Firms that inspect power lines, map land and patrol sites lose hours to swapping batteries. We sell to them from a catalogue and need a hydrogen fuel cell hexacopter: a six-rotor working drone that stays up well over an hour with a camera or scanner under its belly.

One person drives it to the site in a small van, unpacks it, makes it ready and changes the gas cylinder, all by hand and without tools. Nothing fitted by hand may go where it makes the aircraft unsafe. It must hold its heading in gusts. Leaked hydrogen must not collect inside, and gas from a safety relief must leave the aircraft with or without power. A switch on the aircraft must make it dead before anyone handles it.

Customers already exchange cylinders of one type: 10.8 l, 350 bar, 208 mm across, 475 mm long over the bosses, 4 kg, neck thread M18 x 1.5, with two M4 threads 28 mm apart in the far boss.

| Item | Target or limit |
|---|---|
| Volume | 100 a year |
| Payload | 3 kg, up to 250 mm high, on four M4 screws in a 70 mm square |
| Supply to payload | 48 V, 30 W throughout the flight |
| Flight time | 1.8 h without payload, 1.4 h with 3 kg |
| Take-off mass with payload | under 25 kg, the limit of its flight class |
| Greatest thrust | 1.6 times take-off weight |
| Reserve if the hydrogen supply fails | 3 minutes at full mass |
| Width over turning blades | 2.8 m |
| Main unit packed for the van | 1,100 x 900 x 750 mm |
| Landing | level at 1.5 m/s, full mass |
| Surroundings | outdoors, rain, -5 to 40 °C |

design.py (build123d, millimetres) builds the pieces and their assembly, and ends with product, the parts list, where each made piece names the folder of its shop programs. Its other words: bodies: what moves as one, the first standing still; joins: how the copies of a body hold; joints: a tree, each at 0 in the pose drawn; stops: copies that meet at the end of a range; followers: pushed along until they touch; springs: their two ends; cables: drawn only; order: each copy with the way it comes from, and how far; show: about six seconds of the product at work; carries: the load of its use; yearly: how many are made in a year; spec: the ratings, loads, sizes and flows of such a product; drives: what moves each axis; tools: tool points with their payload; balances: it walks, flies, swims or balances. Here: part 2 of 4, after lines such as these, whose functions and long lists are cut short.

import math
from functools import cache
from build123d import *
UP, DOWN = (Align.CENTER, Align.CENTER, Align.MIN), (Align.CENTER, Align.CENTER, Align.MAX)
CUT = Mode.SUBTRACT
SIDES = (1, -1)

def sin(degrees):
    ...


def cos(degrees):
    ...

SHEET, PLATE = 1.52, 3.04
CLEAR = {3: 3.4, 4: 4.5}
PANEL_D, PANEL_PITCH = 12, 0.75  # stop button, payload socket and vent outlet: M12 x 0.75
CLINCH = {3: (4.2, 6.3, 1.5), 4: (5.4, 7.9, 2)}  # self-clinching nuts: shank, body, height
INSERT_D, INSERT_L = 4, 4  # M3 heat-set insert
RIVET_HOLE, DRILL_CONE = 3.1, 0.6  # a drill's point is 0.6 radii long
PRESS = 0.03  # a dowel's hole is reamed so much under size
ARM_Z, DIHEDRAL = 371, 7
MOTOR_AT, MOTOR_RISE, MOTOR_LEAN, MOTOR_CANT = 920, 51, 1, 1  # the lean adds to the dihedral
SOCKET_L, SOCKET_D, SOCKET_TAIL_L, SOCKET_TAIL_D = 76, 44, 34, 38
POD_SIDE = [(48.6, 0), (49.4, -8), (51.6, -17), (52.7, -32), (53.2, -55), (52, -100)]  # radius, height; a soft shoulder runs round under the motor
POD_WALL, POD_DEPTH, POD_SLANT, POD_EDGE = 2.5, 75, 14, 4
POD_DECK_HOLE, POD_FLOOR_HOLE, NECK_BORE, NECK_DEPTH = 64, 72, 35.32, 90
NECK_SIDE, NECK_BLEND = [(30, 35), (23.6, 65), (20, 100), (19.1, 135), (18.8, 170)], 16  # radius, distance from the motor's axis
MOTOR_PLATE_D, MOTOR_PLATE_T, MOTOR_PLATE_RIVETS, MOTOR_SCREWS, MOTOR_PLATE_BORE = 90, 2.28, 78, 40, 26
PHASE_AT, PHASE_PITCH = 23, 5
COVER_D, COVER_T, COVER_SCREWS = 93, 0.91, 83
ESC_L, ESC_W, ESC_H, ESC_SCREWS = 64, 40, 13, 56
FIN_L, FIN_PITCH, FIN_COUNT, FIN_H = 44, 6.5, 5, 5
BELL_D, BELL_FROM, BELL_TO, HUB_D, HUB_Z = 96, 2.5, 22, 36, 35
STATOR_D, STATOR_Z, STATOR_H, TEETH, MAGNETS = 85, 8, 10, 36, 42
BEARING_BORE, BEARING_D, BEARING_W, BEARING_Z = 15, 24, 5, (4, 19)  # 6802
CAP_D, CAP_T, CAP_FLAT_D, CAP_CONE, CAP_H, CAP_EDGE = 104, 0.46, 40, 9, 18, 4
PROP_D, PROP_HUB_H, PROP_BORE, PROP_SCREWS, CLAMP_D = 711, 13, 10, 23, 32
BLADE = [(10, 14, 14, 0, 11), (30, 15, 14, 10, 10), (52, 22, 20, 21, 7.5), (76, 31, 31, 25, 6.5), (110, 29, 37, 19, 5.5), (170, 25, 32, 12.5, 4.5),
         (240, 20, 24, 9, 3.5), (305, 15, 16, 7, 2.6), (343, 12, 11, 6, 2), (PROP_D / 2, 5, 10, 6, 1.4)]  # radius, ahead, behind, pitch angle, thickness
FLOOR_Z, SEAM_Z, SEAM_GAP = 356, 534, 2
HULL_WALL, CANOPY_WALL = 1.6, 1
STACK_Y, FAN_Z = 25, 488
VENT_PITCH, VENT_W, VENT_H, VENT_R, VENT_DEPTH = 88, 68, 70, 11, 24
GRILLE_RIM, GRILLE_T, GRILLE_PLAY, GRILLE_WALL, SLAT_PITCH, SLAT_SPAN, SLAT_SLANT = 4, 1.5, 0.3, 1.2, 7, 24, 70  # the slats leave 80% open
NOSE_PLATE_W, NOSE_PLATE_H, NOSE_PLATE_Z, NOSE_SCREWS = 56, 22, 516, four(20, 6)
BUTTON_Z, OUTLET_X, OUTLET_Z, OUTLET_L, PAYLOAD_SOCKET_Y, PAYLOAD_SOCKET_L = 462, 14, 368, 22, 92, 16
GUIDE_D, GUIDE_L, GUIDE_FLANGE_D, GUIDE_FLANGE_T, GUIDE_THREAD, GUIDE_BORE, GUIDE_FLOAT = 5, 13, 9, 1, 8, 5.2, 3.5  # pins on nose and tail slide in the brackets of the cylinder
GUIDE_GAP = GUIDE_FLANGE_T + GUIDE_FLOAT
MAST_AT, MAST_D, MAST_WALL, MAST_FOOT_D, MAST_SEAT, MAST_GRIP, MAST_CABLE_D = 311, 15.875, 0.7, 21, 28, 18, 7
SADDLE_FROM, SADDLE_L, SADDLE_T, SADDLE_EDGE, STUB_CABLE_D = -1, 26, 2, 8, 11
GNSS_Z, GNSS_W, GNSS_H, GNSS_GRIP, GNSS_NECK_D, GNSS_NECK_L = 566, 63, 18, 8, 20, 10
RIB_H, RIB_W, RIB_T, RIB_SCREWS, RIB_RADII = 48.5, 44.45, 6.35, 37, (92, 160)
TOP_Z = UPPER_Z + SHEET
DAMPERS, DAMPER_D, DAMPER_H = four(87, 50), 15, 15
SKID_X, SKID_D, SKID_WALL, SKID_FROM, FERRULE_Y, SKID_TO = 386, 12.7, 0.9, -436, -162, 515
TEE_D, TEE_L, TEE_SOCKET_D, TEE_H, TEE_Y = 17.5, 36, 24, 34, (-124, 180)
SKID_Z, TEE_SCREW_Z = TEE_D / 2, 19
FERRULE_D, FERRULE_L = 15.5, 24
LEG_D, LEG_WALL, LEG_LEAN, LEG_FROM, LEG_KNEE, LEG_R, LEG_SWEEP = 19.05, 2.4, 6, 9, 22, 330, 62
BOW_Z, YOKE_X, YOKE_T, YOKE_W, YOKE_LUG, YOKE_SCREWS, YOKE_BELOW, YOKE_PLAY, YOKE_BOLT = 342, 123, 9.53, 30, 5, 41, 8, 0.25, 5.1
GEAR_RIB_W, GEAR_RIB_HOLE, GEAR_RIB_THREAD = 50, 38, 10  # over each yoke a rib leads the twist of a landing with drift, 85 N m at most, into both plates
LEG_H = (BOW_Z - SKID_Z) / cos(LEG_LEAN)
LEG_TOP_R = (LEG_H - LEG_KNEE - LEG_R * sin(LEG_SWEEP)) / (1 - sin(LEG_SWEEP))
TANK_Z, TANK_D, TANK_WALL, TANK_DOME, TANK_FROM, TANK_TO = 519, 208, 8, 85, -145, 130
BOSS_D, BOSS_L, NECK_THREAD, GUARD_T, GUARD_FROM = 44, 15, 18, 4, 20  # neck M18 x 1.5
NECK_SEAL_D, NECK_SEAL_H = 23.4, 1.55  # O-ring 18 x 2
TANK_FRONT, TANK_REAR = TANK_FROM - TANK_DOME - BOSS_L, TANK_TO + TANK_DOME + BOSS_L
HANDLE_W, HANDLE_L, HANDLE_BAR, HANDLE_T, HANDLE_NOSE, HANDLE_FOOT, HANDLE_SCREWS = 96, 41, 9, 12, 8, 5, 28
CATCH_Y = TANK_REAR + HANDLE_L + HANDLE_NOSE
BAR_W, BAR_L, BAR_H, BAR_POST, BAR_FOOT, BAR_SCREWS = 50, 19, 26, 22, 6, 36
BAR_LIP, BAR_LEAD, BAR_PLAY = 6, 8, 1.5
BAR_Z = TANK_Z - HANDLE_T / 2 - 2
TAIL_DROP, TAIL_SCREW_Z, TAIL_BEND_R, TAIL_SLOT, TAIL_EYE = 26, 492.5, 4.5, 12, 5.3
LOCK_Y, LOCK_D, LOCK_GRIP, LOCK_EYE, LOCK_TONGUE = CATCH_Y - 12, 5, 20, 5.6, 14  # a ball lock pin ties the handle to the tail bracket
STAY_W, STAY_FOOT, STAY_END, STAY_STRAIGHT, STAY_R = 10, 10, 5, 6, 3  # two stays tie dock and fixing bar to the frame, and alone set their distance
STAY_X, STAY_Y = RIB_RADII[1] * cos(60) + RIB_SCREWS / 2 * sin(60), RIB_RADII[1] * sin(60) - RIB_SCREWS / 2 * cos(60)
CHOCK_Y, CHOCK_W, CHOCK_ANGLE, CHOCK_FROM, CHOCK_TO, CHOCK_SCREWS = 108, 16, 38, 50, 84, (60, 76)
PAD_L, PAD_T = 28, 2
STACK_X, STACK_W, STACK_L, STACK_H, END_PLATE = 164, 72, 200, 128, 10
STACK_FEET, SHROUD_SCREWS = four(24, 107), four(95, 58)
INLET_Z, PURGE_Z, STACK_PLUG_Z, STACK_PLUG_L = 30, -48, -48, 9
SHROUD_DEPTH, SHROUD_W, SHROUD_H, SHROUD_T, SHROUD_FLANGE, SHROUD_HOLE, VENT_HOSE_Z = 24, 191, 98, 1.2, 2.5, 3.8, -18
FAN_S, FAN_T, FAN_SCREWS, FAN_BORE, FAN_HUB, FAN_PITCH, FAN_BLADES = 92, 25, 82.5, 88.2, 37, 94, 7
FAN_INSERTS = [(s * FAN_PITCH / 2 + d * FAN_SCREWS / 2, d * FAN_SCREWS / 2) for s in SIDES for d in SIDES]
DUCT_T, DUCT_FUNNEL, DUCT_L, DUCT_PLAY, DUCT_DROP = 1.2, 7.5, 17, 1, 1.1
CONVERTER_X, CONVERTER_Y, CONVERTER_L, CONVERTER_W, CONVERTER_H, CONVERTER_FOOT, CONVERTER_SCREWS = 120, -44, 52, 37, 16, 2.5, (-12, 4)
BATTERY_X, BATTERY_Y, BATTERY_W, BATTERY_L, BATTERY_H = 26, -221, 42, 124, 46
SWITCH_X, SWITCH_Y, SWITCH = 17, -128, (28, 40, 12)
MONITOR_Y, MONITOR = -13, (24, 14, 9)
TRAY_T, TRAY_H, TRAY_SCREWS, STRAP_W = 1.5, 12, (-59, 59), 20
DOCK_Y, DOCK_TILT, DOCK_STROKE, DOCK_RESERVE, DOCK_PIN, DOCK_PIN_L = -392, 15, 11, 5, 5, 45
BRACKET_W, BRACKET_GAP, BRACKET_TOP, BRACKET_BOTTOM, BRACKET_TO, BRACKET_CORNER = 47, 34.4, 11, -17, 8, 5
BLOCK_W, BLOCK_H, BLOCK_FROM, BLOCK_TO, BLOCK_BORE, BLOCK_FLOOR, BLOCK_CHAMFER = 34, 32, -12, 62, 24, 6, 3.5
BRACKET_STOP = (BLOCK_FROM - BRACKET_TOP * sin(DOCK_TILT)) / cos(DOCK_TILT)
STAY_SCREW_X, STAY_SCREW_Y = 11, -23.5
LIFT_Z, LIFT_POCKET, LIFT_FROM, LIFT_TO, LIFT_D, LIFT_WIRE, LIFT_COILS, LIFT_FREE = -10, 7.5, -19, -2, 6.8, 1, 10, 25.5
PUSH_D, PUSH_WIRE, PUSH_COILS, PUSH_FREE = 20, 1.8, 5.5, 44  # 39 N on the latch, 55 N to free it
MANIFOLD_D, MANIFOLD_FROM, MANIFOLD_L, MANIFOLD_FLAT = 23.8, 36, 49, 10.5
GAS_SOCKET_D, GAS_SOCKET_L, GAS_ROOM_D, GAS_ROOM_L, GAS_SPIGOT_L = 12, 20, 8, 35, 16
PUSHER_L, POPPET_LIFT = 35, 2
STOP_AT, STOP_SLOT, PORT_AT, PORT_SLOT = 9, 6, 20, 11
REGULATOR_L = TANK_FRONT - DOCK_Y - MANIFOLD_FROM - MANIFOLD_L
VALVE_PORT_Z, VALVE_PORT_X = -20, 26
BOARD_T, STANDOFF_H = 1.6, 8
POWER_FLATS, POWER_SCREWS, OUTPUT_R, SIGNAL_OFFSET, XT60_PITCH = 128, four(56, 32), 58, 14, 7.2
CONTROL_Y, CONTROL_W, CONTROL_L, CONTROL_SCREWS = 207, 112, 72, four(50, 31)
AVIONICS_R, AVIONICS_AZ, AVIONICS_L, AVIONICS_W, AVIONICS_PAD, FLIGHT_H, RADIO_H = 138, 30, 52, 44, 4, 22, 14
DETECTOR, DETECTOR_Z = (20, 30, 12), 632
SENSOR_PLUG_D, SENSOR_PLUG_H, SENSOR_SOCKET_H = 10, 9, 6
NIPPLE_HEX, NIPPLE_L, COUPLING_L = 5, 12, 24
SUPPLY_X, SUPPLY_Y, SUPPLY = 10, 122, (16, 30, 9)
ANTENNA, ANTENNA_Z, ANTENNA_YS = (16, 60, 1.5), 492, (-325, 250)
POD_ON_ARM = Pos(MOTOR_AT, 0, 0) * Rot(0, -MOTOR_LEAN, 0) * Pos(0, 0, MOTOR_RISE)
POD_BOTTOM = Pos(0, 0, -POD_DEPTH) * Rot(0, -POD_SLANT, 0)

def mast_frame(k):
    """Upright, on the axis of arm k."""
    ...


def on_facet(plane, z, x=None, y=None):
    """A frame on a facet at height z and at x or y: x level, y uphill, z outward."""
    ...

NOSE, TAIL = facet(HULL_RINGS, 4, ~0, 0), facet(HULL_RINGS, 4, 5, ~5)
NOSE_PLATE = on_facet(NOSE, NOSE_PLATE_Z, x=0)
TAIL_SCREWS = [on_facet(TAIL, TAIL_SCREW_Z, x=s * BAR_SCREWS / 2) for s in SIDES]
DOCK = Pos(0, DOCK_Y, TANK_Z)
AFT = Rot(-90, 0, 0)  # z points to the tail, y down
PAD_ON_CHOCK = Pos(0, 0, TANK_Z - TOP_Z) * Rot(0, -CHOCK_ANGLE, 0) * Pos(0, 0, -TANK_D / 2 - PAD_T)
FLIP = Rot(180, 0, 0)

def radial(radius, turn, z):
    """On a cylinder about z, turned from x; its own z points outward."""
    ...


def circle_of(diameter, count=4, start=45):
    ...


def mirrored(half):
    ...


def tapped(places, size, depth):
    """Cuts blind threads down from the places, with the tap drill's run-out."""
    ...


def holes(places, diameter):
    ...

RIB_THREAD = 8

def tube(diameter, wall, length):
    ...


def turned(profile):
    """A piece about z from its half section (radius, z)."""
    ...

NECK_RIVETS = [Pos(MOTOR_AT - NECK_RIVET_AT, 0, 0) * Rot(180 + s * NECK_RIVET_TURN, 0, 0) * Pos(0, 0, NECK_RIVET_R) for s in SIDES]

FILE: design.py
POD_NECK = POD_ON_ARM.inverse() * Pos(MOTOR_AT, 0, 0) * Rot(0, -90, 0)  # z runs in along the arm from the motor's axis


def spindle(side):
    """A piece about z with a smooth side (radius, z) and flat ends."""
    with BuildPart() as body:
        with BuildSketch(Plane.XZ):
            with BuildLine():
                Spline(*side)
                Polyline(side[-1], (0, side[-1][1]), (0, side[0][1]), side[0])
            make_face()
        revolve(axis=Axis.Z)
    return body.part


@cache
def pod_body(wall=0):
    """The closed moulding, or with a wall the room in it."""
    with BuildPart() as body:
        add(spindle([(r - wall, z) for r, z in POD_SIDE]))
        split(bisect_by=Plane(POD_BOTTOM).offset(wall), keep=Keep.TOP)
        split(bisect_by=Plane.XY.offset(-MOTOR_PLATE_T - wall), keep=Keep.BOTTOM)
        fillet(body.faces().filter_by(GeomType.PLANE).edges(), POD_EDGE - wall)
        add(POD_NECK * spindle([(r - wall, z) for r, z in NECK_SIDE[:-1]] + [(NECK_SIDE[-1][0] - wall, NECK_SIDE[-1][1] - wall)]))
        fillet(body.edges(Select.NEW), NECK_BLEND + wall)
    return body.part


POD_DECK = Pos(0, 0, -MOTOR_PLATE_T)
POD_HOLES = ([(POD_DECK, POD_DECK_HOLE), (POD_BOTTOM * FLIP, POD_FLOOR_HOLE)] + [(POD_DECK * Pos(x, y), RIVET_HOLE) for x, y in circle_of(MOTOR_PLATE_RIVETS)]
             + [(POD_BOTTOM * Pos(x, y) * FLIP, INSERT_D) for x, y in circle_of(COVER_SCREWS)] + [(POD_ON_ARM.inverse() * place, RIVET_HOLE) for place in NECK_RIVETS])
POD_MOUTH = POD_NECK * Pos(0, 0, NECK_SIDE[-1][1])


@cache
def make_pod():
    with BuildPart() as pod:
        add(pod_body())
        add(pod_body(POD_WALL), mode=CUT)
        with Locations(POD_MOUTH):
            Cylinder(NECK_BORE / 2, NECK_DEPTH, align=DOWN, mode=CUT)
        for place, diameter in POD_HOLES:
            with Locations(place):
                Cylinder(diameter / 2, 4 * POD_WALL, mode=CUT)
    return pod.part


def make_motor_plate():
    with BuildPart() as plate:
        with BuildSketch():
            Circle(MOTOR_PLATE_D / 2)
            holes([(0, 0)], MOTOR_PLATE_BORE)
            holes(circle_of(MOTOR_PLATE_RIVETS), RIVET_HOLE + 0.1)
            holes(circle_of(MOTOR_SCREWS), CLEAR[4])  # motor base: 4 x M4 on 40
            with PolarLocations(PHASE_AT + 2, 4):  # for the phase leads, whichever way it lies
                SlotOverall(26, 14, rotation=90, mode=CUT)
        extrude(amount=MOTOR_PLATE_T)
    return plate.part


def make_pod_cover():
    with BuildPart() as cover:
        with BuildSketch():
            Circle(COVER_D / 2)
            RectangleRounded(FIN_L + 2, FIN_COUNT * FIN_PITCH, 2, mode=CUT)
            holes(circle_of(COVER_SCREWS) + circle_of(ESC_SCREWS, 2, 0), CLEAR[3])
            with GridLocations(0, 56, 1, 2):
                SlotOverall(28, 3, mode=CUT)  # vents and drains
        extrude(amount=COVER_T)
    return cover.part


def make_speed_controller():
    with BuildPart() as case:
        with BuildSketch():
            RectangleRounded(ESC_L, ESC_W, 6)
        extrude(amount=ESC_H)
        with GridLocations(0, FIN_PITCH, 1, FIN_COUNT):
            Box(FIN_L, 2.5, FIN_H, align=DOWN)
        with Locations(*circle_of(ESC_SCREWS, 2, 0)):
            Cylinder(1.5, 6, align=UP, mode=CUT)
    return case.part


# ======== Motor and propeller

def make_motor_base():
    top = BEARING_Z[1] + BEARING_W
    with BuildPart() as base:
        Cylinder(29, 6, align=UP)
        Cylinder(14.5, top, align=UP)
        with Locations((0, 0, 6)):
            Cylinder(29, STATOR_Z + STATOR_H - 6, align=UP)
            Cylinder(26.5, STATOR_Z + STATOR_H - 6, align=UP, mode=CUT)
            Cylinder(14.5, top - 6, align=UP)
        Cylinder(BEARING_D / 2 - 1, top, align=UP, mode=CUT)
        Cylinder(BEARING_D / 2, BEARING_Z[0] + BEARING_W, align=UP, mode=CUT)
        with Locations((0, 0, BEARING_Z[1])):
            Cylinder(BEARING_D / 2, BEARING_W, align=UP, mode=CUT)
        with Locations(*circle_of(MOTOR_SCREWS)):
            Cylinder(2, 6, align=UP, mode=CUT)
    return base.part


def make_motor_stator():
    with BuildPart() as stator:
        with BuildSketch(Plane.XY.offset(STATOR_Z)):
            Circle(STATOR_D / 2)
            holes([(0, 0)], 58)
            with PolarLocations(STATOR_D / 2 - 4, TEETH):
                Rectangle(14, 1.2, mode=CUT)
        extrude(amount=STATOR_H)
    return stator.part


def make_motor_bell():
    wall, top = BELL_D / 2 - 2, BEARING_Z[1] + BEARING_W
    shaft = BEARING_BORE / 2
    with BuildPart() as bell:
        add(turned([(4, BEARING_Z[0] - 0.5), (shaft, BEARING_Z[0] - 0.5), (shaft, top), (shaft + 1.4, top), (shaft + 1.4, top + 1), (20, top + 1), (wall, BELL_TO - 1), (wall, BELL_FROM), (BELL_D / 2, BELL_FROM),
                    (BELL_D / 2, BELL_TO), (wall, BELL_TO + 1), (HUB_D / 2, top + 3), (HUB_D / 2, HUB_Z), (PROP_BORE / 2 - 0.03, HUB_Z), (PROP_BORE / 2 - 0.03, HUB_Z + 6), (0, HUB_Z + 6), (0, 16), (4, 16)]))
        with Locations((0, 0, STATOR_Z + STATOR_H / 2)), PolarLocations(STATOR_D / 2 + 2.2, MAGNETS):
            Box(3.4, 5.4, STATOR_H)
        with Locations(*[(x, y, HUB_Z) for x, y in circle_of(PROP_SCREWS)]):
            Cylinder(1.5, 10, align=DOWN, mode=CUT)
    return bell.part


def make_motor_inner_ring():
    return tube(17.9, (17.9 - BEARING_BORE) / 2, BEARING_W)


def make_motor_outer_ring():
    return tube(BEARING_D, 3, BEARING_W)


def make_motor_wave_washer():
    return tube(18, 1.4, 0.5)


def make_motor_shaft_screw():
    with BuildPart() as screw:
        Cylinder(9, 2, align=DOWN)
        Cylinder(4, 10, align=UP)
    return screw.part


CAP_HOLE = PROP_BORE + 0.2
CAP_INSIDE = [(0, 0), (CAP_FLAT_D / 2, 0), (CAP_D / 2 - CAP_T, CAP_CONE), (CAP_D / 2 - CAP_T, CAP_H)]


def cap_section():
    """The inside of the rain cap, which lies with its crown down."""
    with BuildLine() as section:
        Polyline(*CAP_INSIDE)
        fillet(section.vertices().sort_by(Axis.X)[1:].sort_by(Axis.Y)[:2], CAP_EDGE)
    return section.wire()


def make_rain_cap():
    with BuildPart() as cap:
        with BuildSketch(Plane.XZ):
            with BuildLine():
                add(cap_section())
                offset(amount=CAP_T, side=Side.RIGHT)
            make_face()
        revolve(axis=Axis.Z)
        Cylinder(CAP_HOLE / 2, 4, mode=CUT)
        with Locations(*circle_of(PROP_SCREWS)):
            Cylinder(CLEAR[3] / 2, 4, mode=CUT)
    return cap.part


def propeller(spin):
    with BuildPart() as blade:
        for radius, ahead, behind, pitch, thick in BLADE:
            camber = thick * 0.3 * (radius > HUB_D)
            with BuildSketch(Plane((radius, 0, PROP_HUB_H / 2), x_dir=(0, spin * cos(pitch), sin(pitch)), z_dir=(spin, 0, 0))):
                with BuildLine():
                    chord = ahead + behind
                    section = [(1, 0.03), (0.65, 0.33), (0.3, 0.5), (0.08, 0.33), (0, 0), (0.08, -0.33), (0.3, -0.5), (0.65, -0.33), (1, -0.03)]
                    foil = Spline(*[(ahead - u * chord, v * thick + 4 * camber * u * (1 - u)) for u, v in section])
                    Line(foil @ 1, foil @ 0)
                make_face()
        loft()
    with BuildPart() as prop:
        Cylinder(HUB_D / 2, PROP_HUB_H, align=UP)
        with PolarLocations(0, 2):
            add(blade.part)
        Cylinder(PROP_BORE / 2, PROP_HUB_H, align=UP, mode=CUT)
        with Locations(*circle_of(PROP_SCREWS)):  # hub: 10 bore, 4 x M3 on 23
            Cylinder(1.6, PROP_HUB_H, align=UP, mode=CUT)
    return prop.part


def make_ccw_propeller():
    return propeller(1)


def make_cw_propeller():
    return propeller(-1)


def make_clamp_plate():
    with BuildPart() as plate:
        with BuildSketch():
            Circle(CLAMP_D / 2)
            holes(circle_of(PROP_SCREWS), CLEAR[3])
            holes([(0, 0)], 6)
        extrude(amount=PLATE)
    return plate.part


# ======== Landing gear and masts

BOW_HOLES = ([(Pos(s * YOKE_X, 0, LEG_H) * Rot(LEG_LEAN + 90, 0, 0), YOKE_BOLT) for s in SIDES]  # level, on the neutral axis
             + [(Pos(s * SKID_X, 0, TEE_SCREW_Z) * Rot(0, s * 90, 0), CLEAR[3]) for s in SIDES])


def make_leg_bow():
    """From the right skid up, across and down to the left one."""
    with BuildPart() as bow:
        with BuildLine(Plane.XZ) as path:
            run = Line((SKID_X, LEG_FROM), (SKID_X, LEG_KNEE))
            for radius, angle in ((LEG_R, LEG_SWEEP), (LEG_TOP_R, 90 - LEG_SWEEP)):
                run = JernArc(run @ 1, run % 1, radius, angle)
            Line(run @ 1, (0, LEG_H))
        with BuildSketch(Plane((SKID_X, 0, LEG_FROM))):
            Circle(LEG_D / 2)
            Circle(LEG_D / 2 - LEG_WALL, mode=CUT)
        sweep(path=path.wire())
        mirror(about=Plane.YZ)
        for place, diameter in BOW_HOLES:
            with Locations(place):
                Cylinder(diameter / 2, 2 * LEG_D, mode=CUT)
    return bow.part


YOKE_DROP = FLOOR_Z - BOW_Z
YOKE_DRILLINGS = ([(Pos(s * YOKE_SCREWS / 2, 0, YOKE_T / 2) * Rot(90, 0, 0), CLEAR[4], YOKE_LUG + 1) for s in SIDES]
                  + [(Pos(YOKE_W / 2, YOKE_DROP, YOKE_T / 2) * Rot(0, 90, 0), YOKE_BOLT, YOKE_W + 1)])  # place, diameter, depth


def make_leg_yoke():
    """A fork for the bow's cross bolt; y = 0 lies on the floor bushes, and y points down"""
    lug, tip = GEAR_RIB_W / 2, YOKE_DROP + YOKE_BELOW
    with BuildPart() as yoke:
        with BuildSketch() as outline:
            Polygon(*mirrored([(lug, 0), (lug, YOKE_LUG), (YOKE_W / 2, YOKE_LUG), (YOKE_W / 2, tip)]), align=None)
            fillet(outline.vertices().filter_by(lambda corner: corner.Y > 0), 1.5)
            with Locations((0, tip)):
                SlotCenterToCenter(2 * (YOKE_BELOW + 2 * YOKE_PLAY), LEG_D + 2 * YOKE_PLAY, rotation=90, mode=CUT)
        extrude(amount=YOKE_T)
        for place, diameter, depth in YOKE_DRILLINGS:
            with Locations(place):
                Cylinder(diameter / 2, depth, align=DOWN, mode=CUT)
    return yoke.part


GEAR_RIB_TAPS = [(Pos(s * YOKE_SCREWS / 2, y, RIB_T / 2) * Rot(turn, 0, 0), size, depth) for y, turn, size, depth in ((0, 90, 4, GEAR_RIB_THREAD), (RIB_H, -90, 3, RIB_THREAD)) for s in SIDES]


def make_gear_rib():
    """Stands between the frame's plates, with y up"""
    with BuildPart() as rib:
        with BuildSketch():
            with Locations((0, RIB_H / 2)):
                RectangleRounded(GEAR_RIB_W, RIB_H, 1)
                Circle(GEAR_RIB_HOLE / 2, mode=CUT)
        extrude(amount=RIB_T)
        for place, size, depth in GEAR_RIB_TAPS:
            tapped([place], size, depth)
    return rib.part


TEE_SCREW = Rot(-LEG_LEAN, 0, 0) * Pos(0, 0, TEE_SCREW_Z) * Rot(0, 90, 0)
TEE_BOSS_L = TEE_SOCKET_D + 1


def make_tee():
    with BuildPart() as tee:
        with Locations(Rot(-LEG_LEAN, 0, 0)):
            Cylinder(TEE_SOCKET_D / 2, TEE_H, align=UP)
            Sphere(TEE_SOCKET_D / 2)
        chamfer(tee.edges().filter_by(GeomType.CIRCLE).sort_by(Axis.Z)[-1], 1)
        split(bisect_by=Plane.XY.offset(1 - TEE_D / 2), keep=Keep.TOP)
        Cylinder(TEE_D / 2, TEE_L, rotation=(90, 0, 0))
        with Locations(TEE_SCREW):
            Cylinder(4, TEE_BOSS_L)
            Cylinder(CLEAR[3] / 2, TEE_BOSS_L, mode=CUT)
        Cylinder(SKID_D / 2 + 0.15, TEE_L, rotation=(90, 0, 0), mode=CUT)
        with Locations(Rot(-LEG_LEAN, 0, 0) * Pos(0, 0, LEG_FROM)):
            Cylinder(LEG_D / 2 + 0.15, TEE_H, align=UP, mode=CUT)
    return tee.part


SKID_L = SKID_TO - SKID_FROM


def make_skid():
    return tube(SKID_D, SKID_WALL, SKID_L)


FERRULE_BORE, FERRULE_GROOVE_D, FERRULE_GROOVE_W = SKID_D + 0.1, 14.7, 3
FERRULE_OUTSIDE = [(FERRULE_D / 2 - 0.5, FERRULE_L / 2), (FERRULE_D / 2, FERRULE_L / 2 - 0.5), (FERRULE_D / 2, 0.5 - FERRULE_L / 2), (FERRULE_D / 2 - 0.5, -FERRULE_L / 2)]


def make_skid_ferrule():
    """The skid runs through it in one length"""
    with BuildPart() as ferrule:
        add(turned(FERRULE_OUTSIDE + [(FERRULE_BORE / 2, -FERRULE_L / 2), (FERRULE_BORE / 2, FERRULE_L / 2)]))
        with Locations((0, 0, -FERRULE_GROOVE_W / 2)):
            add(tube(2 * FERRULE_D, FERRULE_D - FERRULE_GROOVE_D / 2, FERRULE_GROOVE_W), mode=CUT)
    return ferrule.part


def make_skid_plug():
    with BuildPart() as plug:
        Cylinder(SKID_D / 2, 3, align=UP)
        fillet(plug.edges().sort_by(Axis.Z)[-1], 1.5)
        Cylinder(SKID_D / 2 - SKID_WALL + 0.25, 10, align=DOWN)  # squeezed by the tube
        Cylinder(SKID_D / 2 - SKID_WALL - 1.2, 10, align=DOWN, mode=CUT)
    return plug.part


def make_mast_foot():
    """A saddle round the hull's flare; its spigot keeps the cable off the stub's edge"""
    with BuildPart() as foot:
        with Locations(Rot(0, 90 - DIHEDRAL, 0) * Pos(0, 0, SADDLE_FROM)):
            Cylinder(SOCKET_D / 2 + SADDLE_T, SADDLE_L, align=UP)
        split(bisect_by=Plane(Rot(0, -DIHEDRAL, 0)).offset(SADDLE_EDGE), keep=Keep.TOP)
        with Locations((0, 0, SOCKET_D / 2 - 4)):
            Cylinder(MAST_FOOT_D / 2, MAST_SEAT + MAST_GRIP - SOCKET_D / 2 + 4, align=UP)
        chamfer(foot.edges().sort_by(Axis.Z)[-1], 1)
        Cylinder(SOCKET_D / 2 + 0.1, 3 * SADDLE_L, rotation=(0, 90 - DIHEDRAL, 0), mode=CUT)
        with Locations((0, 0, MAST_SEAT)):
            Cylinder(MAST_CABLE_D / 2 - 0.3, 12, align=DOWN)
            Cylinder(MAST_CABLE_D / 2 - 1.2, MAST_SEAT, align=DOWN, mode=CUT)
            Cylinder(MAST_D / 2 + 0.15, MAST_GRIP, align=UP, mode=CUT)
    return foot.part


MAST_L = round(GNSS_Z + GNSS_GRIP - mast_frame(0).position.Z - MAST_SEAT)


def make_mast():
    return tube(MAST_D, MAST_WALL, MAST_L)


def make_gnss_receiver():
    """z = 0 is the floor of the mast's socket."""
    with BuildPart() as head:
        with BuildSketch(Plane.XY.offset(-GNSS_GRIP)):
            RectangleRounded(GNSS_W, GNSS_W, 20)
        extrude(amount=GNSS_H)
        fillet(head.edges().group_by(Axis.Z)[-1], 8)
        fillet(head.edges().group_by(Axis.Z)[0], 7)
        Cylinder(GNSS_NECK_D / 2, GNSS_GRIP + GNSS_NECK_L, align=DOWN)
        chamfer(head.edges().sort_by(Axis.Z)[0], 1)
        Cylinder(MAST_D / 2 + 0.1, GNSS_GRIP + GNSS_NECK_L, align=DOWN, mode=CUT)
    return head.part


# ======== Cylinder and dock

def dome(radius, depth, z, way):
    """Half a flattened sphere on the plane z."""
    with BuildPart() as end:
        with BuildSketch(Plane.XZ):
            with Locations((0, z)):
                Ellipse(radius, depth)
                Rectangle(radius, depth, align=(Align.MIN, Align.MIN if way > 0 else Align.MAX), mode=Mode.INTERSECT)
        revolve(axis=Axis.Z)
    return end.part


def make_cylinder():
    """Along z, which is the product's y: polymer liner, carbon wrap and two bosses."""
    with BuildPart() as tank:
        with Locations((0, 0, TANK_FRONT)):
            Cylinder(BOSS_D / 2, TANK_REAR - TANK_FRONT, align=UP)
        for wall, mode in ((0, Mode.ADD), (TANK_WALL, CUT)):
            with Locations((0, 0, TANK_FROM)):
                Cylinder(TANK_D / 2 - wall, TANK_TO - TANK_FROM, align=UP, mode=mode)
            add(dome(TANK_D / 2 - wall, TANK_DOME - wall, TANK_FROM, -1), mode=mode)
            add(dome(TANK_D / 2 - wall, TANK_DOME - wall, TANK_TO, 1), mode=mode)
        with Locations((0, 0, TANK_FRONT)):
            Cylinder(NECK_THREAD / 2, 2 * BOSS_L, align=UP, mode=CUT)
            Cylinder(NECK_SEAL_D / 2, NECK_SEAL_H, align=UP, mode=CUT)
        with Locations(*[(0, s * HANDLE_SCREWS / 2, TANK_REAR) for s in SIDES]):
            Cylinder(2, 10, align=DOWN, mode=CUT)
    return tank.part


def make_dome_guard():
    with BuildPart() as guard:
        for out, mode in ((GUARD_T, Mode.ADD), (0, CUT)):
            add(dome(TANK_D / 2 + out, TANK_DOME + out, 0, 1), mode=mode)
        Cylinder(BOSS_D, 2 * TANK_DOME, align=UP, mode=CUT)
        split(bisect_by=Plane.XY.offset(GUARD_FROM), keep=Keep.TOP)
    return guard.part


SPIGOT_SEALS, POPPET_SEAT = (-5, -11), 6
GAUGE, VENT_PORT = radial(30, 90, 40), radial(22, 90, 20)


def make_regulator():
    """z = 0 bears on the manifold; the spigot points to -z, the neck thread to +z."""
    with BuildPart() as valve:
        add(turned([(2.5, -GAS_SPIGOT_L), (GAS_SOCKET_D / 2 - 0.8, -GAS_SPIGOT_L), (GAS_SOCKET_D / 2 - 0.05, 1.5 - GAS_SPIGOT_L), (GAS_SOCKET_D / 2 - 0.05, 0), (12, 0), (12, 8), (19, 12), (19, REGULATOR_L - 14),
                    (NECK_THREAD / 2, REGULATOR_L - 14), (NECK_THREAD / 2, REGULATOR_L + 18), (1.5, REGULATOR_L + 18), (1.5, POPPET_SEAT + 12), (4.5, POPPET_SEAT + 12), (4.5, POPPET_SEAT), (2.5, POPPET_SEAT)]))
        with BuildSketch(Plane.XY.offset(REGULATOR_L - 14)):
            RegularPolygon(18, 6, major_radius=False)
            holes([(0, 0)], 3)
        extrude(amount=14)
        # heat relief device, 1.5 bar relief valve, filling port, hand valve's stem
        for place, diameter in ((radial(32, 0, 34), 14), (radial(29, 0, 19), 10), (radial(32, 180, 32), 11), (radial(28, -90, 34), 10)):
            with Locations(place):
                Cylinder(diameter / 2, 17, align=DOWN)
        with Locations(VENT_PORT):  # both reliefs are capped, and discharge only through this port: M10 x 1
            Cylinder(7, 9, align=DOWN)
            Cylinder(5, 8, align=DOWN, mode=CUT)
        with Locations(radial(26, -90, 34)):  # hand wheel
            Cylinder(11, 9, align=UP)
        with Locations(GAUGE):  # 400 bar transducer
            Cylinder(6, 15, align=DOWN)
        with Locations(*[(0, 0, z - 1) for z in SPIGOT_SEALS]):
            add(tube(14, 2.2, 2), mode=CUT)
    return valve.part


def make_vent_nipple():
    """z = 0 lies on the regulator."""
    with BuildPart() as nipple:
        with BuildSketch():
            RegularPolygon(6, 6, major_radius=False)
        extrude(amount=NIPPLE_HEX)
        Cylinder(4, NIPPLE_HEX + NIPPLE_L, align=UP)
        Cylinder(5, 7, align=DOWN)
        Cylinder(3, 2 * COUPLING_L, mode=CUT)
    return nipple.part


def make_vent_coupling():
    """Stays on the vent hose, and is pulled off by its sleeve when the cylinder is changed; its locking balls are not drawn"""
    return turned([(4.05, 0), (8, 0), (8, NIPPLE_L + 2), (5.5, NIPPLE_L + 4), (5.5, COUPLING_L), (3, COUPLING_L), (3, NIPPLE_L), (4.05, NIPPLE_L)])


def make_vent_outlet():
    """z = 0 lies on the hull. Its blow-off dust cap is not drawn"""
    return turned([(3, 2), (7, 2), (8, 1), (8, 0), (PANEL_D / 2, 0), (PANEL_D / 2, -8), (5, -8), (5, -OUTLET_L), (3, -OUTLET_L)])


def make_poppet():
    """Drawn open; its own spring shuts it toward -z."""
    tip, head = POPPET_LIFT - GAS_SPIGOT_L, POPPET_SEAT + POPPET_LIFT
    with BuildPart() as poppet:
        with Locations((0, 0, tip)):
            Cylinder(1.5, head - tip, align=UP)
        with Locations((0, 0, tip + 4)):
            Box(4.7, 1, 12, align=UP)
            Box(1, 4.7, 12, align=UP)
        with Locations((0, 0, head)):
            Cylinder(3.5, 3, align=UP)
    return poppet.part


def make_handle():
    """z = 0 lies on the rear boss; y points down."""
    with BuildPart() as handle:
        with BuildSketch(Plane.XZ) as bow:
            RectangleRounded(HANDLE_W, HANDLE_L, 16, align=(Align.CENTER, Align.MIN))
            with Locations((0, HANDLE_FOOT)):
                RectangleRounded(HANDLE_W - 16, HANDLE_L - HANDLE_BAR - HANDLE_FOOT, 10, align=(Align.CENTER, Align.MIN), mode=CUT)
        extrude(amount=HANDLE_T / 2, both=True)
        chamfer(handle.edges().group_by(Axis.Y)[0] + handle.edges().group_by(Axis.Y)[-1], 1.2)
        Cylinder(BOSS_D / 2, HANDLE_FOOT, align=UP)
        with Locations((0, 0, HANDLE_L - 2)):
            Box(18, HANDLE_T, HANDLE_NOSE + 2, align=UP)
        chamfer(handle.edges().group_by(Axis.Z)[-1].sort_by(Axis.Y)[-1], 5)  # rides down the bar's lead-in
        with Locations(*[(0, s * HANDLE_SCREWS / 2) for s in SIDES]):
            Cylinder(CLEAR[4] / 2, 2 * HANDLE_FOOT, mode=CUT)
        with Locations((0, 0, LOCK_Y - TANK_REAR)):
            Cylinder(LOCK_EYE / 2, 2 * HANDLE_T, rotation=(90, 0, 0), mode=CUT)
    return handle.part


def make_lock_pin():
    """z = 0 lies on the handle. The two balls, which its button lets in, are not drawn"""
    r, tip = LOCK_D / 2 - 0.03, -LOCK_GRIP - 6
    return turned([(0, tip), (r - 1, tip), (r, tip + 2), (r, 0), (5, 0), (5, 3), (3.5, 5), (3.5, 16), (7.5, 19), (7.5, 22), (2.5, 22), (2.5, 26), (0, 26)])


BAR_LIP_Z = TANK_Z + HANDLE_T / 2 + BAR_PLAY - BAR_Z
BAR_SECTION = [(0, 0), (BAR_L, 0), (BAR_L, BAR_H), (BAR_LEAD - BAR_LIP, BAR_H), (-BAR_LIP, BAR_H - BAR_LEAD), (-BAR_LIP, BAR_LIP_Z), (0, BAR_LIP_Z)]
BAR_HOLES = [(s * BAR_SCREWS / 2, BAR_L / 2) for s in SIDES]


def make_fixing_bar():
    with BuildPart() as bar:
        with BuildSketch(Plane.YZ):
            Polygon(*BAR_SECTION, align=None)
        extrude(amount=BAR_POST / 2, both=True)
        with BuildSketch():
            Rectangle(BAR_W, BAR_L, align=(Align.CENTER, Align.MIN))
            holes(BAR_HOLES, CLEAR[3])
        extrude(amount=BAR_FOOT)
    return bar.part


TAIL_LEAN = math.degrees(math.asin(TAIL.z_dir.Z))
TAIL_CORNER = (on_facet(TAIL.offset(-HULL_WALL - GUIDE_GAP), BAR_Z - SHEET, x=0)).position  # the bracket's outer corner
TAIL_SHELF = TAIL_CORNER.Y - CATCH_Y
TAIL_PIN_DROP = ((TAIL_CORNER - TAIL_SCREWS[0].position).dot(TAIL.y_dir))


def lock_tongue():
    with BuildSketch() as tongue:
        with Locations((0, LOCK_Y - TAIL_CORNER.Y)):
            Circle(LOCK_TONGUE / 2)
            Rectangle(LOCK_TONGUE, CATCH_Y - LOCK_Y, align=(Align.CENTER, Align.MIN))
            Circle(LOCK_D / 2 + 0.15, mode=CUT)
    return tongue.sketch

def make_tail_bracket():
    """The shelf runs from the origin toward -y; the forked leg slides on the tail's two guide pins."""
    wall = Plane((0, 0, 0), x_dir=TAIL.x_dir, z_dir=TAIL.z_dir)
    with BuildPart() as bracket:
        with BuildSketch(Plane.YZ):
            with BuildLine():
                FilletPolyline((-TAIL_SHELF, 0), (0, 0), (TAIL_DROP * sin(TAIL_LEAN), -TAIL_DROP * cos(TAIL_LEAN)), radius=TAIL_BEND_R + PLATE)
                offset(amount=PLATE, side=Side.RIGHT)
            make_face()
        extrude(amount=BAR_W / 2, both=True)
        with BuildSketch():
            add(lock_tongue())
        extrude(amount=-PLATE)
        with Locations((0, 0, 0)):  # room for the latch's rivets
            Box(TAIL_SLOT, 2 * TAIL_SLOT, 3 * TAIL_DROP, mode=CUT)
        with Locations(*[(x, y - TAIL_SHELF) for x, y in BAR_HOLES]):
            Cylinder(CLINCH[3][0] / 2, 3 * PLATE, mode=CUT)
        with Locations(*[wall.location * Pos(x, -TAIL_PIN_DROP) for x, _ in BAR_HOLES]):
            Cylinder(TAIL_EYE / 2, 3 * PLATE, mode=CUT)
    return bracket.part


BRACKET_SEAT = DOCK.inverse() * NOSE_PLATE * Pos(0, 0, -HULL_WALL - GUIDE_GAP)
BRACKET_GUIDES = [BRACKET_SEAT * Pos(*p) for p in NOSE_SCREWS]
STAY_TAPS = [Pos(s * STAY_SCREW_X, STAY_SCREW_Y, BRACKET_BOTTOM) * FLIP for s in SIDES]
BRACKET_THREAD = 9
BRACKET_SECTION = [(on_facet(Plane(BRACKET_SEAT), z, x=0).position.Y, z) for z in (BRACKET_TOP, BRACKET_BOTTOM)] + [(BRACKET_STOP + 6, BRACKET_BOTTOM), (BRACKET_TO, -5), (BRACKET_TO, 5), (BRACKET_TO - 6, BRACKET_TOP)]


def make_dock_bracket():
    with BuildPart() as bracket:
        with BuildSketch(Plane.YZ):
            Polygon(*BRACKET_SECTION, align=None)
        extrude(amount=BRACKET_W / 2, both=True)
        with BuildSketch():
            with Locations((0, BRACKET_STOP)):
                RectangleRounded(BRACKET_GAP, 60, BRACKET_CORNER, align=(Align.CENTER, Align.MIN))
        extrude(amount=BLOCK_H, both=True, mode=CUT)
        Cylinder((DOCK_PIN - PRESS) / 2, BRACKET_W, rotation=(0, 90, 0), mode=CUT)
        with Locations(Pos(0, LIFT_FROM, LIFT_Z) * AFT):
            Cylinder(LIFT_POCKET / 2, 10, align=UP, mode=CUT)
        with Locations(*BRACKET_GUIDES):
            Cylinder(GUIDE_BORE / 2, GUIDE_L - GUIDE_FLANGE_T, align=DOWN, mode=CUT)
        tapped(STAY_TAPS, 3, BRACKET_THREAD)
    return bracket.part


class Stay:
    """A bent wishbone: two feet on y = 0, two sloping legs with a knee, and a head whose screws lie run further on and rise higher."""

    def __init__(self, run, rise, neck, half, screws, knee):
        self.run, self.rise, self.neck, self.half, self.screws, self.knee = run, rise, neck, half, screws, knee
        span = run - neck - STAY_FOOT
        self.angle = math.degrees(math.atan2(rise, span))
        self.low, self.high = (radius * math.tan(math.radians(self.angle / 2)) for radius in (STAY_R + SHEET, STAY_R))
        self.length = math.hypot(span, rise) - self.low - self.high

    def legs(self):
        """The sloping part, from bend to bend."""
        (knee_x, share), end = self.knee, self.half - STAY_W / 2
        middle = [(STAY_X, 0), (STAY_X, STAY_STRAIGHT), (knee_x, share * self.length), (end, self.length - STAY_STRAIGHT), (end, self.length)]
        wide = [STAY_W / 2, STAY_W / 2, STAY_W * 0.7, STAY_W / 2, STAY_W / 2]
        with BuildSketch() as legs:
            Polygon(*[(x + w, y) for (x, y), w in zip(middle, wide)], *[(x - w, y) for (x, y), w in zip(middle, wide)][::-1], align=None)
            mirror(about=Plane.YZ)
        return legs.sketch

    def feet(self):
        with BuildSketch() as feet:
            with GridLocations(2 * STAY_X, 0, 2, 1):
                Circle(STAY_W / 2)
                Rectangle(STAY_W, STAY_FOOT - self.low, align=(Align.CENTER, Align.MIN))
                Circle(CLEAR[3] / 2, mode=CUT)
        return feet.sketch

    def head(self):
        """About the middle of its screws."""
        with BuildSketch() as head:
            with Locations((0, self.high - self.neck)):
                Rectangle(2 * self.half, self.neck - self.high + STAY_END, align=(Align.CENTER, Align.MIN))
                Rectangle(2 * (self.half - STAY_W), 2, align=(Align.CENTER, Align.MIN), mode=CUT)
            holes([(s * self.screws, 0) for s in SIDES], CLEAR[3])
        return head.sketch

    def solid(self):
        slope = Plane(Pos(0, STAY_FOOT) * Rot(self.angle, 0, 0) * Pos(0, self.low))
        flats = [(Plane.XY, self.feet()), (slope, self.legs()), (Plane((0, self.run, self.rise)), self.head())]
        bends = [(STAY_X, STAY_FOOT - self.low, 0, STAY_R + SHEET), (self.half - STAY_W / 2, self.run - self.neck + self.high, self.rise, -STAY_R)]
        with BuildPart() as stay:
            for plane, flat in flats:
                with BuildSketch(plane):
                    add(flat)
                extrude(amount=SHEET, dir=plane.z_dir)
            for x, y, z, centre in bends:
                with BuildSketch(Plane.XZ.offset(-y)):
                    with Locations(*[(s * x, z + SHEET / 2) for s in SIDES]):
                        Rectangle(STAY_W, SHEET)
                revolve(axis=Axis((0, y, z + centre), (1, 0, 0)), revolution_arc=self.angle)
        return stay.part


# The knees pass outside the batteries' way out, and outside the rear dome
NOSE_STAY = Stay(-DOCK_Y - STAY_SCREW_Y - STAY_Y, TANK_Z + BRACKET_BOTTOM - SHEET - TOP_Z, 8.5, BRACKET_W / 2, STAY_SCREW_X, (74, 0.6))
TAIL_STAY = Stay(CATCH_Y + BAR_L / 2 - STAY_Y, BAR_Z - SHEET - TOP_Z, 12, BAR_W / 2, BAR_SCREWS / 2, (73, 0.55))


def make_nose_stay():
    return NOSE_STAY.solid()


def make_tail_stay():
    return TAIL_STAY.solid()


STOP_SLOT_ENDS = (MANIFOLD_FROM + STOP_AT - DOCK_STROKE - 2.75, MANIFOLD_FROM + STOP_AT + DOCK_RESERVE + 2.75)  # the stop screw's head is 5.5 across
BLOCK_EYE = DOCK_PIN + 0.2
PORT_SLOT_FROM = MANIFOLD_FROM + PORT_AT - DOCK_STROKE - PORT_SLOT / 2 - 1


def make_dock_block():
    with BuildPart() as block:
        with Locations((0, (BLOCK_FROM + BLOCK_TO) / 2)):
            Box(BLOCK_W, BLOCK_TO - BLOCK_FROM, BLOCK_H)
        chamfer(block.edges().filter_by(Axis.Z).group_by(Axis.Y)[0], BLOCK_CHAMFER)
        with Locations(Pos(0, BLOCK_FLOOR, 0) * AFT):
            Cylinder(BLOCK_BORE / 2, BLOCK_TO, align=UP, mode=CUT)
        Cylinder(BLOCK_EYE / 2, BLOCK_W, rotation=(0, 90, 0), mode=CUT)
        with Locations(Pos(0, LIFT_TO, LIFT_Z) * AFT):
            Cylinder(LIFT_POCKET / 2, 20, align=DOWN, mode=CUT)
        with BuildSketch():
            with Locations((0, sum(STOP_SLOT_ENDS) / 2)):
                SlotOverall(STOP_SLOT_ENDS[1] - STOP_SLOT_ENDS[0], STOP_SLOT, rotation=90)
        extrude(amount=BLOCK_H, mode=CUT)
        with BuildSketch():
            with Locations((0, BLOCK_TO)):
                SlotOverall(2 * (BLOCK_TO - PORT_SLOT_FROM), PORT_SLOT, rotation=90)
        extrude(amount=-BLOCK_H, mode=CUT)
    return block.part


MANIFOLD_OUTSIDE = [(MANIFOLD_D / 2 - 0.5, MANIFOLD_L), (MANIFOLD_D / 2, MANIFOLD_L - 0.5), (MANIFOLD_D / 2, 0.8), (MANIFOLD_D / 2 - 0.8, 0)]
MANIFOLD_INSIDE = [(GAS_SOCKET_D / 2 + 0.8, MANIFOLD_L), (GAS_SOCKET_D / 2, MANIFOLD_L - 2), (GAS_SOCKET_D / 2, MANIFOLD_L - GAS_SOCKET_L), (GAS_ROOM_D / 2, MANIFOLD_L - GAS_SOCKET_L), (GAS_ROOM_D / 2, MANIFOLD_L - GAS_ROOM_L)]
STOP_SEAT, PORT_SEAT = Pos(0, -MANIFOLD_FLAT, STOP_AT) * Rot(90, 0, 0), Pos(0, MANIFOLD_FLAT, PORT_AT) * Rot(-90, 0, 0)
STOP_THREAD, STOP_FLAT, PORT_FLAT = 5.8, 9.525, 12.7


def make_manifold():
    """Along z, with y down: the gas passes the pusher and leaves by the M5 port."""
    with BuildPart() as manifold:
        add(turned([(0, 0)] + MANIFOLD_OUTSIDE[::-1] + MANIFOLD_INSIDE + [(0, MANIFOLD_L - GAS_ROOM_L)]))
        Cylinder(1.5, MANIFOLD_L, align=UP, mode=CUT)  # M3, for the pusher
        for seat, width in ((STOP_SEAT, STOP_FLAT), (PORT_SEAT, PORT_FLAT)):
            with Locations(seat):
                Box(MANIFOLD_D, width, 3, align=UP, mode=CUT)
        tapped([STOP_SEAT], 3, STOP_THREAD)
        with Locations(PORT_SEAT):
            Cylinder(2.5, MANIFOLD_FLAT, align=DOWN, mode=CUT)
    return manifold.part


def make_push_spring():
    return tube(PUSH_D, PUSH_WIRE, MANIFOLD_FROM - BLOCK_FLOOR)


def make_lift_spring():
    return tube(LIFT_D, LIFT_WIRE, LIFT_TO - LIFT_FROM)


def make_supply_valve():
    """Hangs from its M5 stem: a coil below, a pressure sensor ahead and two 6 mm push-in outlets."""
    with BuildPart() as valve:
        Cylinder(2.5, 5, align=UP)
        Cylinder(5, 10, align=DOWN)
        with Locations((0, 0, VALVE_PORT_Z)):
            Box(22, 20, 20)
            Cylinder(5.5, 2 * VALVE_PORT_X, rotation=(0, 90, 0))
        with Locations((0, 0, VALVE_PORT_Z - 10)):
            Cylinder(10, 26, align=DOWN)
        with Locations(Pos(0, -10, VALVE_PORT_Z) * AFT):
            Cylinder(6, 12, align=DOWN)
        with Locations((0, 0, VALVE_PORT_Z)):
            Cylinder(1.25, 30, align=UP, mode=CUT)
            Cylinder(2, 2 * VALVE_PORT_X, rotation=(0, 90, 0), mode=CUT)
    return valve.part


def make_chock():
    face = [(PAD_ON_CHOCK * Pos(s * (PAD_L / 2 + 1), 0)).position for s in SIDES]
    with BuildPart() as chock:
        with BuildSketch(Plane.XZ):
            Polygon((CHOCK_FROM, 0), (CHOCK_TO, 0), (CHOCK_TO - 2, face[0].Z - 4), *[(p.X, p.Z) for p in face], align=None)
        extrude(amount=CHOCK_W / 2, both=True)
        with Locations(*[(x, 0) for x in CHOCK_SCREWS]):
            Cylinder(INSERT_D / 2, INSERT_L + 3.5, align=UP, mode=CUT)
    return chock.part


def make_chock_pad():
    with BuildPart() as pad:
        with BuildSketch():
            RectangleRounded(PAD_L, CHOCK_W - 1, 2)
        extrude(amount=PAD_T)
    return pad.part


# ======== Stacks, fans and batteries

STACK_FOOT_Z, STACK_LUG = TOP_Z - FAN_Z, 3
INLET, PURGE = Pos(0, -STACK_L / 2, INLET_Z) * Rot(90, 0, 0), Pos(0, STACK_L / 2, PURGE_Z) * AFT
STACK_PLUG = Pos(0, -STACK_L / 2, STACK_PLUG_Z) * Rot(90, 0, 0)
STACK_TAPS = [Pos(s * STACK_W / 2, y, z) * Rot(0, s * 90, 0) for s in SIDES for y, z in SHROUD_SCREWS]


def make_stack():
    """Cells between two ribbed end plates, held by two bands; the air crosses along x."""
    cells = STACK_L - 2 * END_PLATE
    with BuildPart() as stack:
        Box(STACK_W - 4, cells, STACK_H - 6)
        with GridLocations(0, 6, 1, 29):
            Box(STACK_W, 3, SHROUD_H - 6, mode=CUT)
        with GridLocations(40, 0, 2, 1), Locations(*[(0, 0, s * (STACK_H / 2 - 2.5)) for s in SIDES]):
            Box(10, cells, 1)
        with Locations(*[(0, s * (STACK_L - END_PLATE) / 2) for s in SIDES]):
            Box(STACK_W, END_PLATE, STACK_H)
        with BuildSketch(Plane.XZ.offset(STACK_L / 2), Plane.XZ.offset(3 - STACK_L / 2)):
            with Locations((0, -8)):
                Rectangle(44, 50)
                for turn in (49, -49):
                    Rectangle(80, 4, rotation=turn, mode=CUT)
        extrude(amount=-3, mode=CUT)
        for x, y in STACK_FEET:
            way = math.copysign(1, y)
            with Locations((x, way * (STACK_L - END_PLATE) / 2, STACK_FOOT_Z)):
                Box(14, END_PLATE, 20, align=UP)
            with Locations((x, y - way, STACK_FOOT_Z)):
                Box(14, 14, STACK_LUG, align=UP)
            with Locations((x, y, STACK_FOOT_Z)):
                Cylinder(CLEAR[4] / 2, STACK_LUG, align=UP, mode=CUT)
        with Locations(STACK_PLUG):  # XT60 socket
            Box(16, 8, STACK_PLUG_L, align=UP)
        with Locations(INLET, PURGE):
            Cylinder(2.5, 8, align=DOWN, mode=CUT)
        with Locations(*STACK_TAPS):
            Cylinder(1.5, 8, align=DOWN, mode=CUT)
    return stack.part


FITTING_H, PURGE_L, PURGE_D = 19, 28, 16


def make_gas_fitting():
    with BuildPart() as fitting:
        Cylinder(5.9, FITTING_H - 2.5, align=UP)
        with BuildSketch():
            RegularPolygon(6, 6, major_radius=False)
        extrude(amount=4)
        Cylinder(5, FITTING_H, align=UP)
        Cylinder(2.5, 4, align=DOWN)
        Cylinder(1.25, 2 * FITTING_H, mode=CUT)
        with Locations((0, 0, FITTING_H)):
            Cylinder(3.1, 17, align=DOWN, mode=CUT)
    return fitting.part


def make_purge_valve():
    with BuildPart() as valve:
        Cylinder(PURGE_D / 2, PURGE_L, align=UP)
        chamfer(valve.edges().sort_by(Axis.Z)[-1], 1)
        Cylinder(2.5, 5, align=DOWN)
        with Locations(Pos(0, 0, PURGE_L - 10) * Rot(90, 0, 0)):
            Cylinder(3.5, PURGE_D / 2 + 4, align=UP)
    return valve.part


def make_fan_shroud():
    """z = 0 lies on the stack."""
    with BuildPart() as shroud:
        with BuildSketch():
            RectangleRounded(STACK_L, STACK_H, 5)
        extrude(amount=SHROUD_FLANGE)
        with BuildSketch():
            RectangleRounded(SHROUD_W, SHROUD_H, 6)
        extrude(amount=SHROUD_DEPTH)
        with BuildSketch():
            RectangleRounded(SHROUD_W - 2 * SHROUD_T, SHROUD_H - 2 * SHROUD_T, 6 - SHROUD_T)
        extrude(amount=SHROUD_DEPTH - 2, mode=CUT)
        with Locations(*[(x, y, SHROUD_DEPTH) for x, y in FAN_INSERTS]):
            Cylinder(4.5, 8, align=DOWN)
            Cylinder(INSERT_D / 2, 8, align=DOWN, mode=CUT)
        with GridLocations(FAN_PITCH, 0, 2, 1):
            Cylinder(FAN_BORE / 2, SHROUD_DEPTH, align=UP, mode=CUT)
        with GridLocations(0, SHROUD_H + 4, 1, 2):  # lips close the gap to the cells
            Box(STACK_L - 2 * END_PLATE - 2, 3, 1.7, align=DOWN)
        with Locations(*SHROUD_SCREWS):
            Cylinder(SHROUD_HOLE / 2, 6, mode=CUT)
        with Locations((0, VENT_HOSE_Z, SHROUD_DEPTH / 2)):  # the purge hose ends in the exhaust
            Cylinder(2.2, STACK_L, rotation=(0, 90, 0), mode=CUT)
    return shroud.part


def make_outlet_duct():
    """z = 0 lies on two fans. It leads their air into the louvres' collars, so that the stacks don't draw it in again."""
    room = DUCT_PLAY - GRILLE_PLAY
    with BuildPart() as duct:
        with BuildSketch():
            RectangleRounded(FAN_PITCH + FAN_S + 2, FAN_S + 3, 4)
            holes(FAN_INSERTS, CLEAR[3])
        extrude(amount=DUCT_T)
        for wall, rise, mode in ((DUCT_T, 1, Mode.ADD), (0, 0, CUT)):
            for s in SIDES:
                for z in (0, DUCT_T + rise):
                    with BuildSketch(Plane((s * FAN_PITCH / 2, 0, z))):
                        RectangleRounded(FAN_BORE + 2 * wall, FAN_BORE + 2 * wall, 40 + wall)
                for z in (DUCT_FUNNEL + rise, DUCT_L):
                    with BuildSketch(Plane((s * VENT_PITCH / 2, -DUCT_DROP, z))):
                        RectangleRounded(VENT_W + 2 * (room + wall), VENT_H + 2 * (room + wall), VENT_R + room + wall)
                loft(ruled=True, mode=mode)
    return duct.part


def make_converter():
    """The input leads leave at -y, the output leads from the top at -x; its base gives its heat to the frame."""
    with BuildPart() as converter:
        with BuildSketch():
            RectangleRounded(CONVERTER_L, CONVERTER_W, 2)
        extrude(amount=CONVERTER_H)
        with Locations((12, 0, CONVERTER_H)), GridLocations(0, 5, 1, 7):
            Box(CONVERTER_L, 3, 4, align=DOWN, mode=CUT)
        with Locations(*[(x, 0, CONVERTER_FOOT) for x in CONVERTER_SCREWS]):
            Cylinder(3.25, CONVERTER_H, align=UP, mode=CUT)
            Cylinder(CLEAR[3] / 2, CONVERTER_FOOT, align=DOWN, mode=CUT)
    return converter.part


def make_fan_frame():
    """z = 0 is the inlet."""
    with BuildPart() as frame:
        with BuildSketch(Plane.XY, Plane.XY.offset(FAN_T - 4)):
            RectangleRounded(FAN_S, FAN_S, 4)
        extrude(amount=4)
        Cylinder(FAN_S / 2 - 0.2, FAN_T, align=UP)
        with GridLocations(FAN_SCREWS, FAN_SCREWS, 2, 2):
            Cylinder(3.6, FAN_T, align=UP)
            Cylinder(2.15, FAN_T, align=UP, mode=CUT)
        Cylinder(FAN_BORE / 2, FAN_T, align=UP, mode=CUT)
        with Locations((0, 0, FAN_T)):
            Cylinder(FAN_HUB / 2, 3, align=DOWN)
            Box(FAN_S - 2, 4, 3, align=DOWN)
            Box(4, FAN_S - 2, 3, align=DOWN)
    return frame.part


def make_fan_impeller():
    low, high, tip = 0.5, FAN_T - 3.4, FAN_BORE / 2 - 1.2
    with BuildPart() as blade:
        for radius, lean, half in ((FAN_HUB / 2 - 6, 48, 11), (tip - 5, 28, 19)):
            with BuildSketch(Plane((radius, 0, (low + high) / 2), (0, cos(lean), -sin(lean)), (1, 0, 0))):
                Rectangle(2 * half, 1.2)
        loft()
    with BuildPart() as impeller:
        with Locations((0, 0, low)):
            Cylinder(FAN_HUB / 2, high - low, align=UP)
        with PolarLocations(0, FAN_BLADES):
            add(blade.part)
    return impeller.part


def make_battery():
    with BuildPart() as pack:
        Box(BATTERY_W, BATTERY_L, BATTERY_H, align=UP)
        fillet(pack.edges().filter_by(Axis.Y), 3)
    return pack.part


PACK_W = 2 * BATTERY_X + BATTERY_W
TRAY_W, TRAY_WINDOW_L = PACK_W + 1 + 2 * TRAY_T, 42


def make_battery_tray():
    with BuildPart() as tray:
        with BuildSketch():
            RectangleRounded(TRAY_W, BATTERY_L + 1 + 2 * TRAY_T, 2)
        extrude(amount=TRAY_H)
        with Locations((0, 0, TRAY_T)):
            Box(TRAY_W - 2 * TRAY_T, BATTERY_L + 1, TRAY_H, align=UP, mode=CUT)
        with BuildSketch():
            with GridLocations(0, TRAY_WINDOW_L + STRAP_W, 1, 2):  # the intake air passes through, and up between the batteries
                RectangleRounded(PACK_W - 16, TRAY_WINDOW_L, 6)
            with Locations(*[(0, y) for y in TRAY_SCREWS]):
                Circle(CLEAR[3] / 2)
        extrude(amount=TRAY_T, mode=CUT)
        Box(2 * BATTERY_X - BATTERY_W - 1, STRAP_W - 2, TRAY_H, align=UP)  # keeps them apart
        with GridLocations(PACK_W + 10, 0, 2, 1):  # the strap's notches
            Box(10, STRAP_W + 0.6, TRAY_H, align=UP, mode=CUT)
    return tray.part


def make_battery_strap():
    """A loop round both batteries, the tray and the frame's tongue."""
    high = SHEET + TRAY_T + BATTERY_H
    with BuildPart() as strap:
        with BuildSketch(Plane.XZ):
            with Locations((0, high / 2)):
                RectangleRounded(PACK_W + 2.4, high + 2.4, 2.7)
                RectangleRounded(PACK_W, high, 1.5, mode=CUT)
        extrude(amount=STRAP_W / 2, both=True)
    return strap.part


# ======== Boards and avionics

def make_power_board():
    with BuildPart() as board:
        with BuildSketch() as outline:
            RegularPolygon(POWER_FLATS / 2, 6, major_radius=False, rotation=30)
            fillet(outline.vertices(), 8)
            holes(POWER_SCREWS, 3.2)
        extrude(amount=BOARD_T)
    return board.part


def make_control_board():
    with BuildPart() as board:
        with BuildSketch():
            RectangleRounded(CONTROL_W, CONTROL_L, 4)
            holes(CONTROL_SCREWS, 3.2)
        extrude(amount=BOARD_T)
    return board.part


def case(length, width, height):
    with BuildPart() as box:
        with BuildSketch():
            RectangleRounded(length, width, 4)
        extrude(amount=height)
        chamfer(box.edges().group_by(Axis.Z)[-1], 1.5)
    return box.part


def make_flight_controller():
    return case(AVIONICS_L, AVIONICS_W, FLIGHT_H)


def make_radio():
    return case(AVIONICS_L, AVIONICS_W, RADIO_H)


def make_hydrogen_detector():
    return case(*DETECTOR)


def make_main_switch():
    return case(*SWITCH)


def make_battery_monitor():
    return case(*MONITOR)


def make_sensor_socket():
    with BuildPart() as socket:
        Cylinder(SENSOR_PLUG_D / 2, SENSOR_SOCKET_H, align=UP)
    return socket.part


def make_sensor_plug():
    """Magnets hold it on its socket and let it seat one way only; a pull on its lead parts it."""
    with BuildPart() as plug:
        Cylinder(SENSOR_PLUG_D / 2, SENSOR_PLUG_H, align=UP)
        chamfer(plug.edges().sort_by(Axis.Z)[-1], 1)
    return plug.part


def make_payload_socket():
    """z = 0 lies on the hull's floor."""
    return turned([(0, -9), (4.5, -9), (4.5, 3), (7, 3), (8, 2), (8, 0), (PANEL_D / 2, 0), (PANEL_D / 2, -PAYLOAD_SOCKET_L), (0, -PAYLOAD_SOCKET_L)])


def make_avionics_supply():
    return case(*SUPPLY)


def make_antenna():
    with BuildPart() as strip:
        with BuildSketch():
            RectangleRounded(*ANTENNA[:2], 2)
        extrude(amount=ANTENNA[2])
    return strip.part


def make_avionics_pad():
    with BuildPart() as pad:
        with BuildSketch():
            RectangleRounded(AVIONICS_L - 2, AVIONICS_W - 2, 3)
        extrude(amount=AVIONICS_PAD)
    return pad.part


def make_stop_button():
    with BuildPart() as button:
        Cylinder(7, 1.5, align=UP)
        Cylinder(4.5, 3, align=UP)
        Cylinder(PANEL_D / 2, 18, align=DOWN)
    return button.part


def make_panel_nut():
    with BuildPart() as nut:
        with BuildSketch():
            RegularPolygon(7, 6, major_radius=False)
            holes([(0, 0)], PANEL_D)
        extrude(amount=-2.5)
    return nut.part


# ======== Standard parts

def cap_screw(size, length):
    """ISO 4762"""
    head, key = {3: (5.5, 2.5), 4: (7, 3), 5: (8.5, 4)}[size]
    with BuildPart() as screw:
        Cylinder(head / 2, size, align=UP)
        chamfer(screw.edges().sort_by(Axis.Z)[-1], size / 10)
        Cylinder(size / 2, length, align=DOWN)
        with BuildSketch(Plane.XY.offset(size)):
            RegularPolygon(key / 2, 6, major_radius=False)
        extrude(amount=-0.55 * size, mode=CUT)
    return screw.part


def button_screw(size, length):
    """ISO 7380"""
    head, high, key = {3: (5.7, 1.65, 2), 4: (7.6, 2.2, 2.5)}[size]
    with BuildPart() as screw:
        with BuildSketch(Plane.XZ):
            with BuildLine():
                Polyline((0.45 * size, high), (0, high), (0, -length), (size / 2, -length), (size / 2, 0), (head / 2, 0), (head / 2, 0.15 * high))
                RadiusArc((head / 2, 0.15 * high), (0.45 * size, high), -0.6 * head)
            make_face()
        revolve(axis=Axis.Z)
        with BuildSketch(Plane.XY.offset(high)):
            RegularPolygon(key / 2, 6, major_radius=False)
        extrude(amount=-0.6 * high, mode=CUT)
    return screw.part


def clinch_nut(size):
    shank, body, high = CLINCH[size]
    return turned([(size / 2, -0.9), (shank / 2, -0.9), (shank / 2, 0), (body / 2, 0), (body / 2, high), (size / 2, high)])


def lock_nut(size):
    """ISO 10511"""
    flats, hexagon, crown, high = {3: (5.5, 2.4, 5.2, 4), 5: (8, 4.7, 7.5, 6.2)}[size]
    with BuildPart() as nut:
        with BuildSketch():
            RegularPolygon(flats / 2, 6, major_radius=False)
        extrude(amount=hexagon)
        Cylinder(crown / 2, high, align=UP)
        chamfer(nut.edges().sort_by(Axis.Z)[-1], 0.4)
        Cylinder(size / 2, high, align=UP, mode=CUT)
    return nut.part


def washer(size, diameter, thick):
    return tube(diameter, (diameter - {3: 3.2, 4: 4.3}[size]) / 2, thick)


def dowel(diameter, length):
    """ISO 2338"""
    with BuildPart() as pin:
        Cylinder(diameter / 2, length, align=UP)
        chamfer(pin.edges().filter_by(GeomType.CIRCLE), diameter / 10)
    return pin.part


def o_ring(bore, cord):
    with BuildPart() as ring:
        Torus((bore + cord) / 2, cord / 2)
    return ring.part


def blind_rivet(grip):
    return turned([(0, 1.3), (1.6, 1.2), (3.15, 0.45), (3.15, 0), (1.5, 0), (1.5, -grip), (2.15, -grip), (2.15, -grip - 1.2), (1.4, -grip - 3), (0, -grip - 3)])


def heat_insert(length):
    return turned([(1.5, -length), (INSERT_D / 2, -length), (INSERT_D / 2, 0), (1.5, 0)])


def make_damper():
    """z = 0 is the face with the stud."""
    with BuildPart() as damper:
        Cylinder(DAMPER_D / 2, DAMPER_H, align=DOWN)
        Cylinder(2, 10, align=UP)
        with Locations((0, 0, -DAMPER_H)):
            Cylinder(2, 4, align=UP, mode=CUT)
    return damper.part
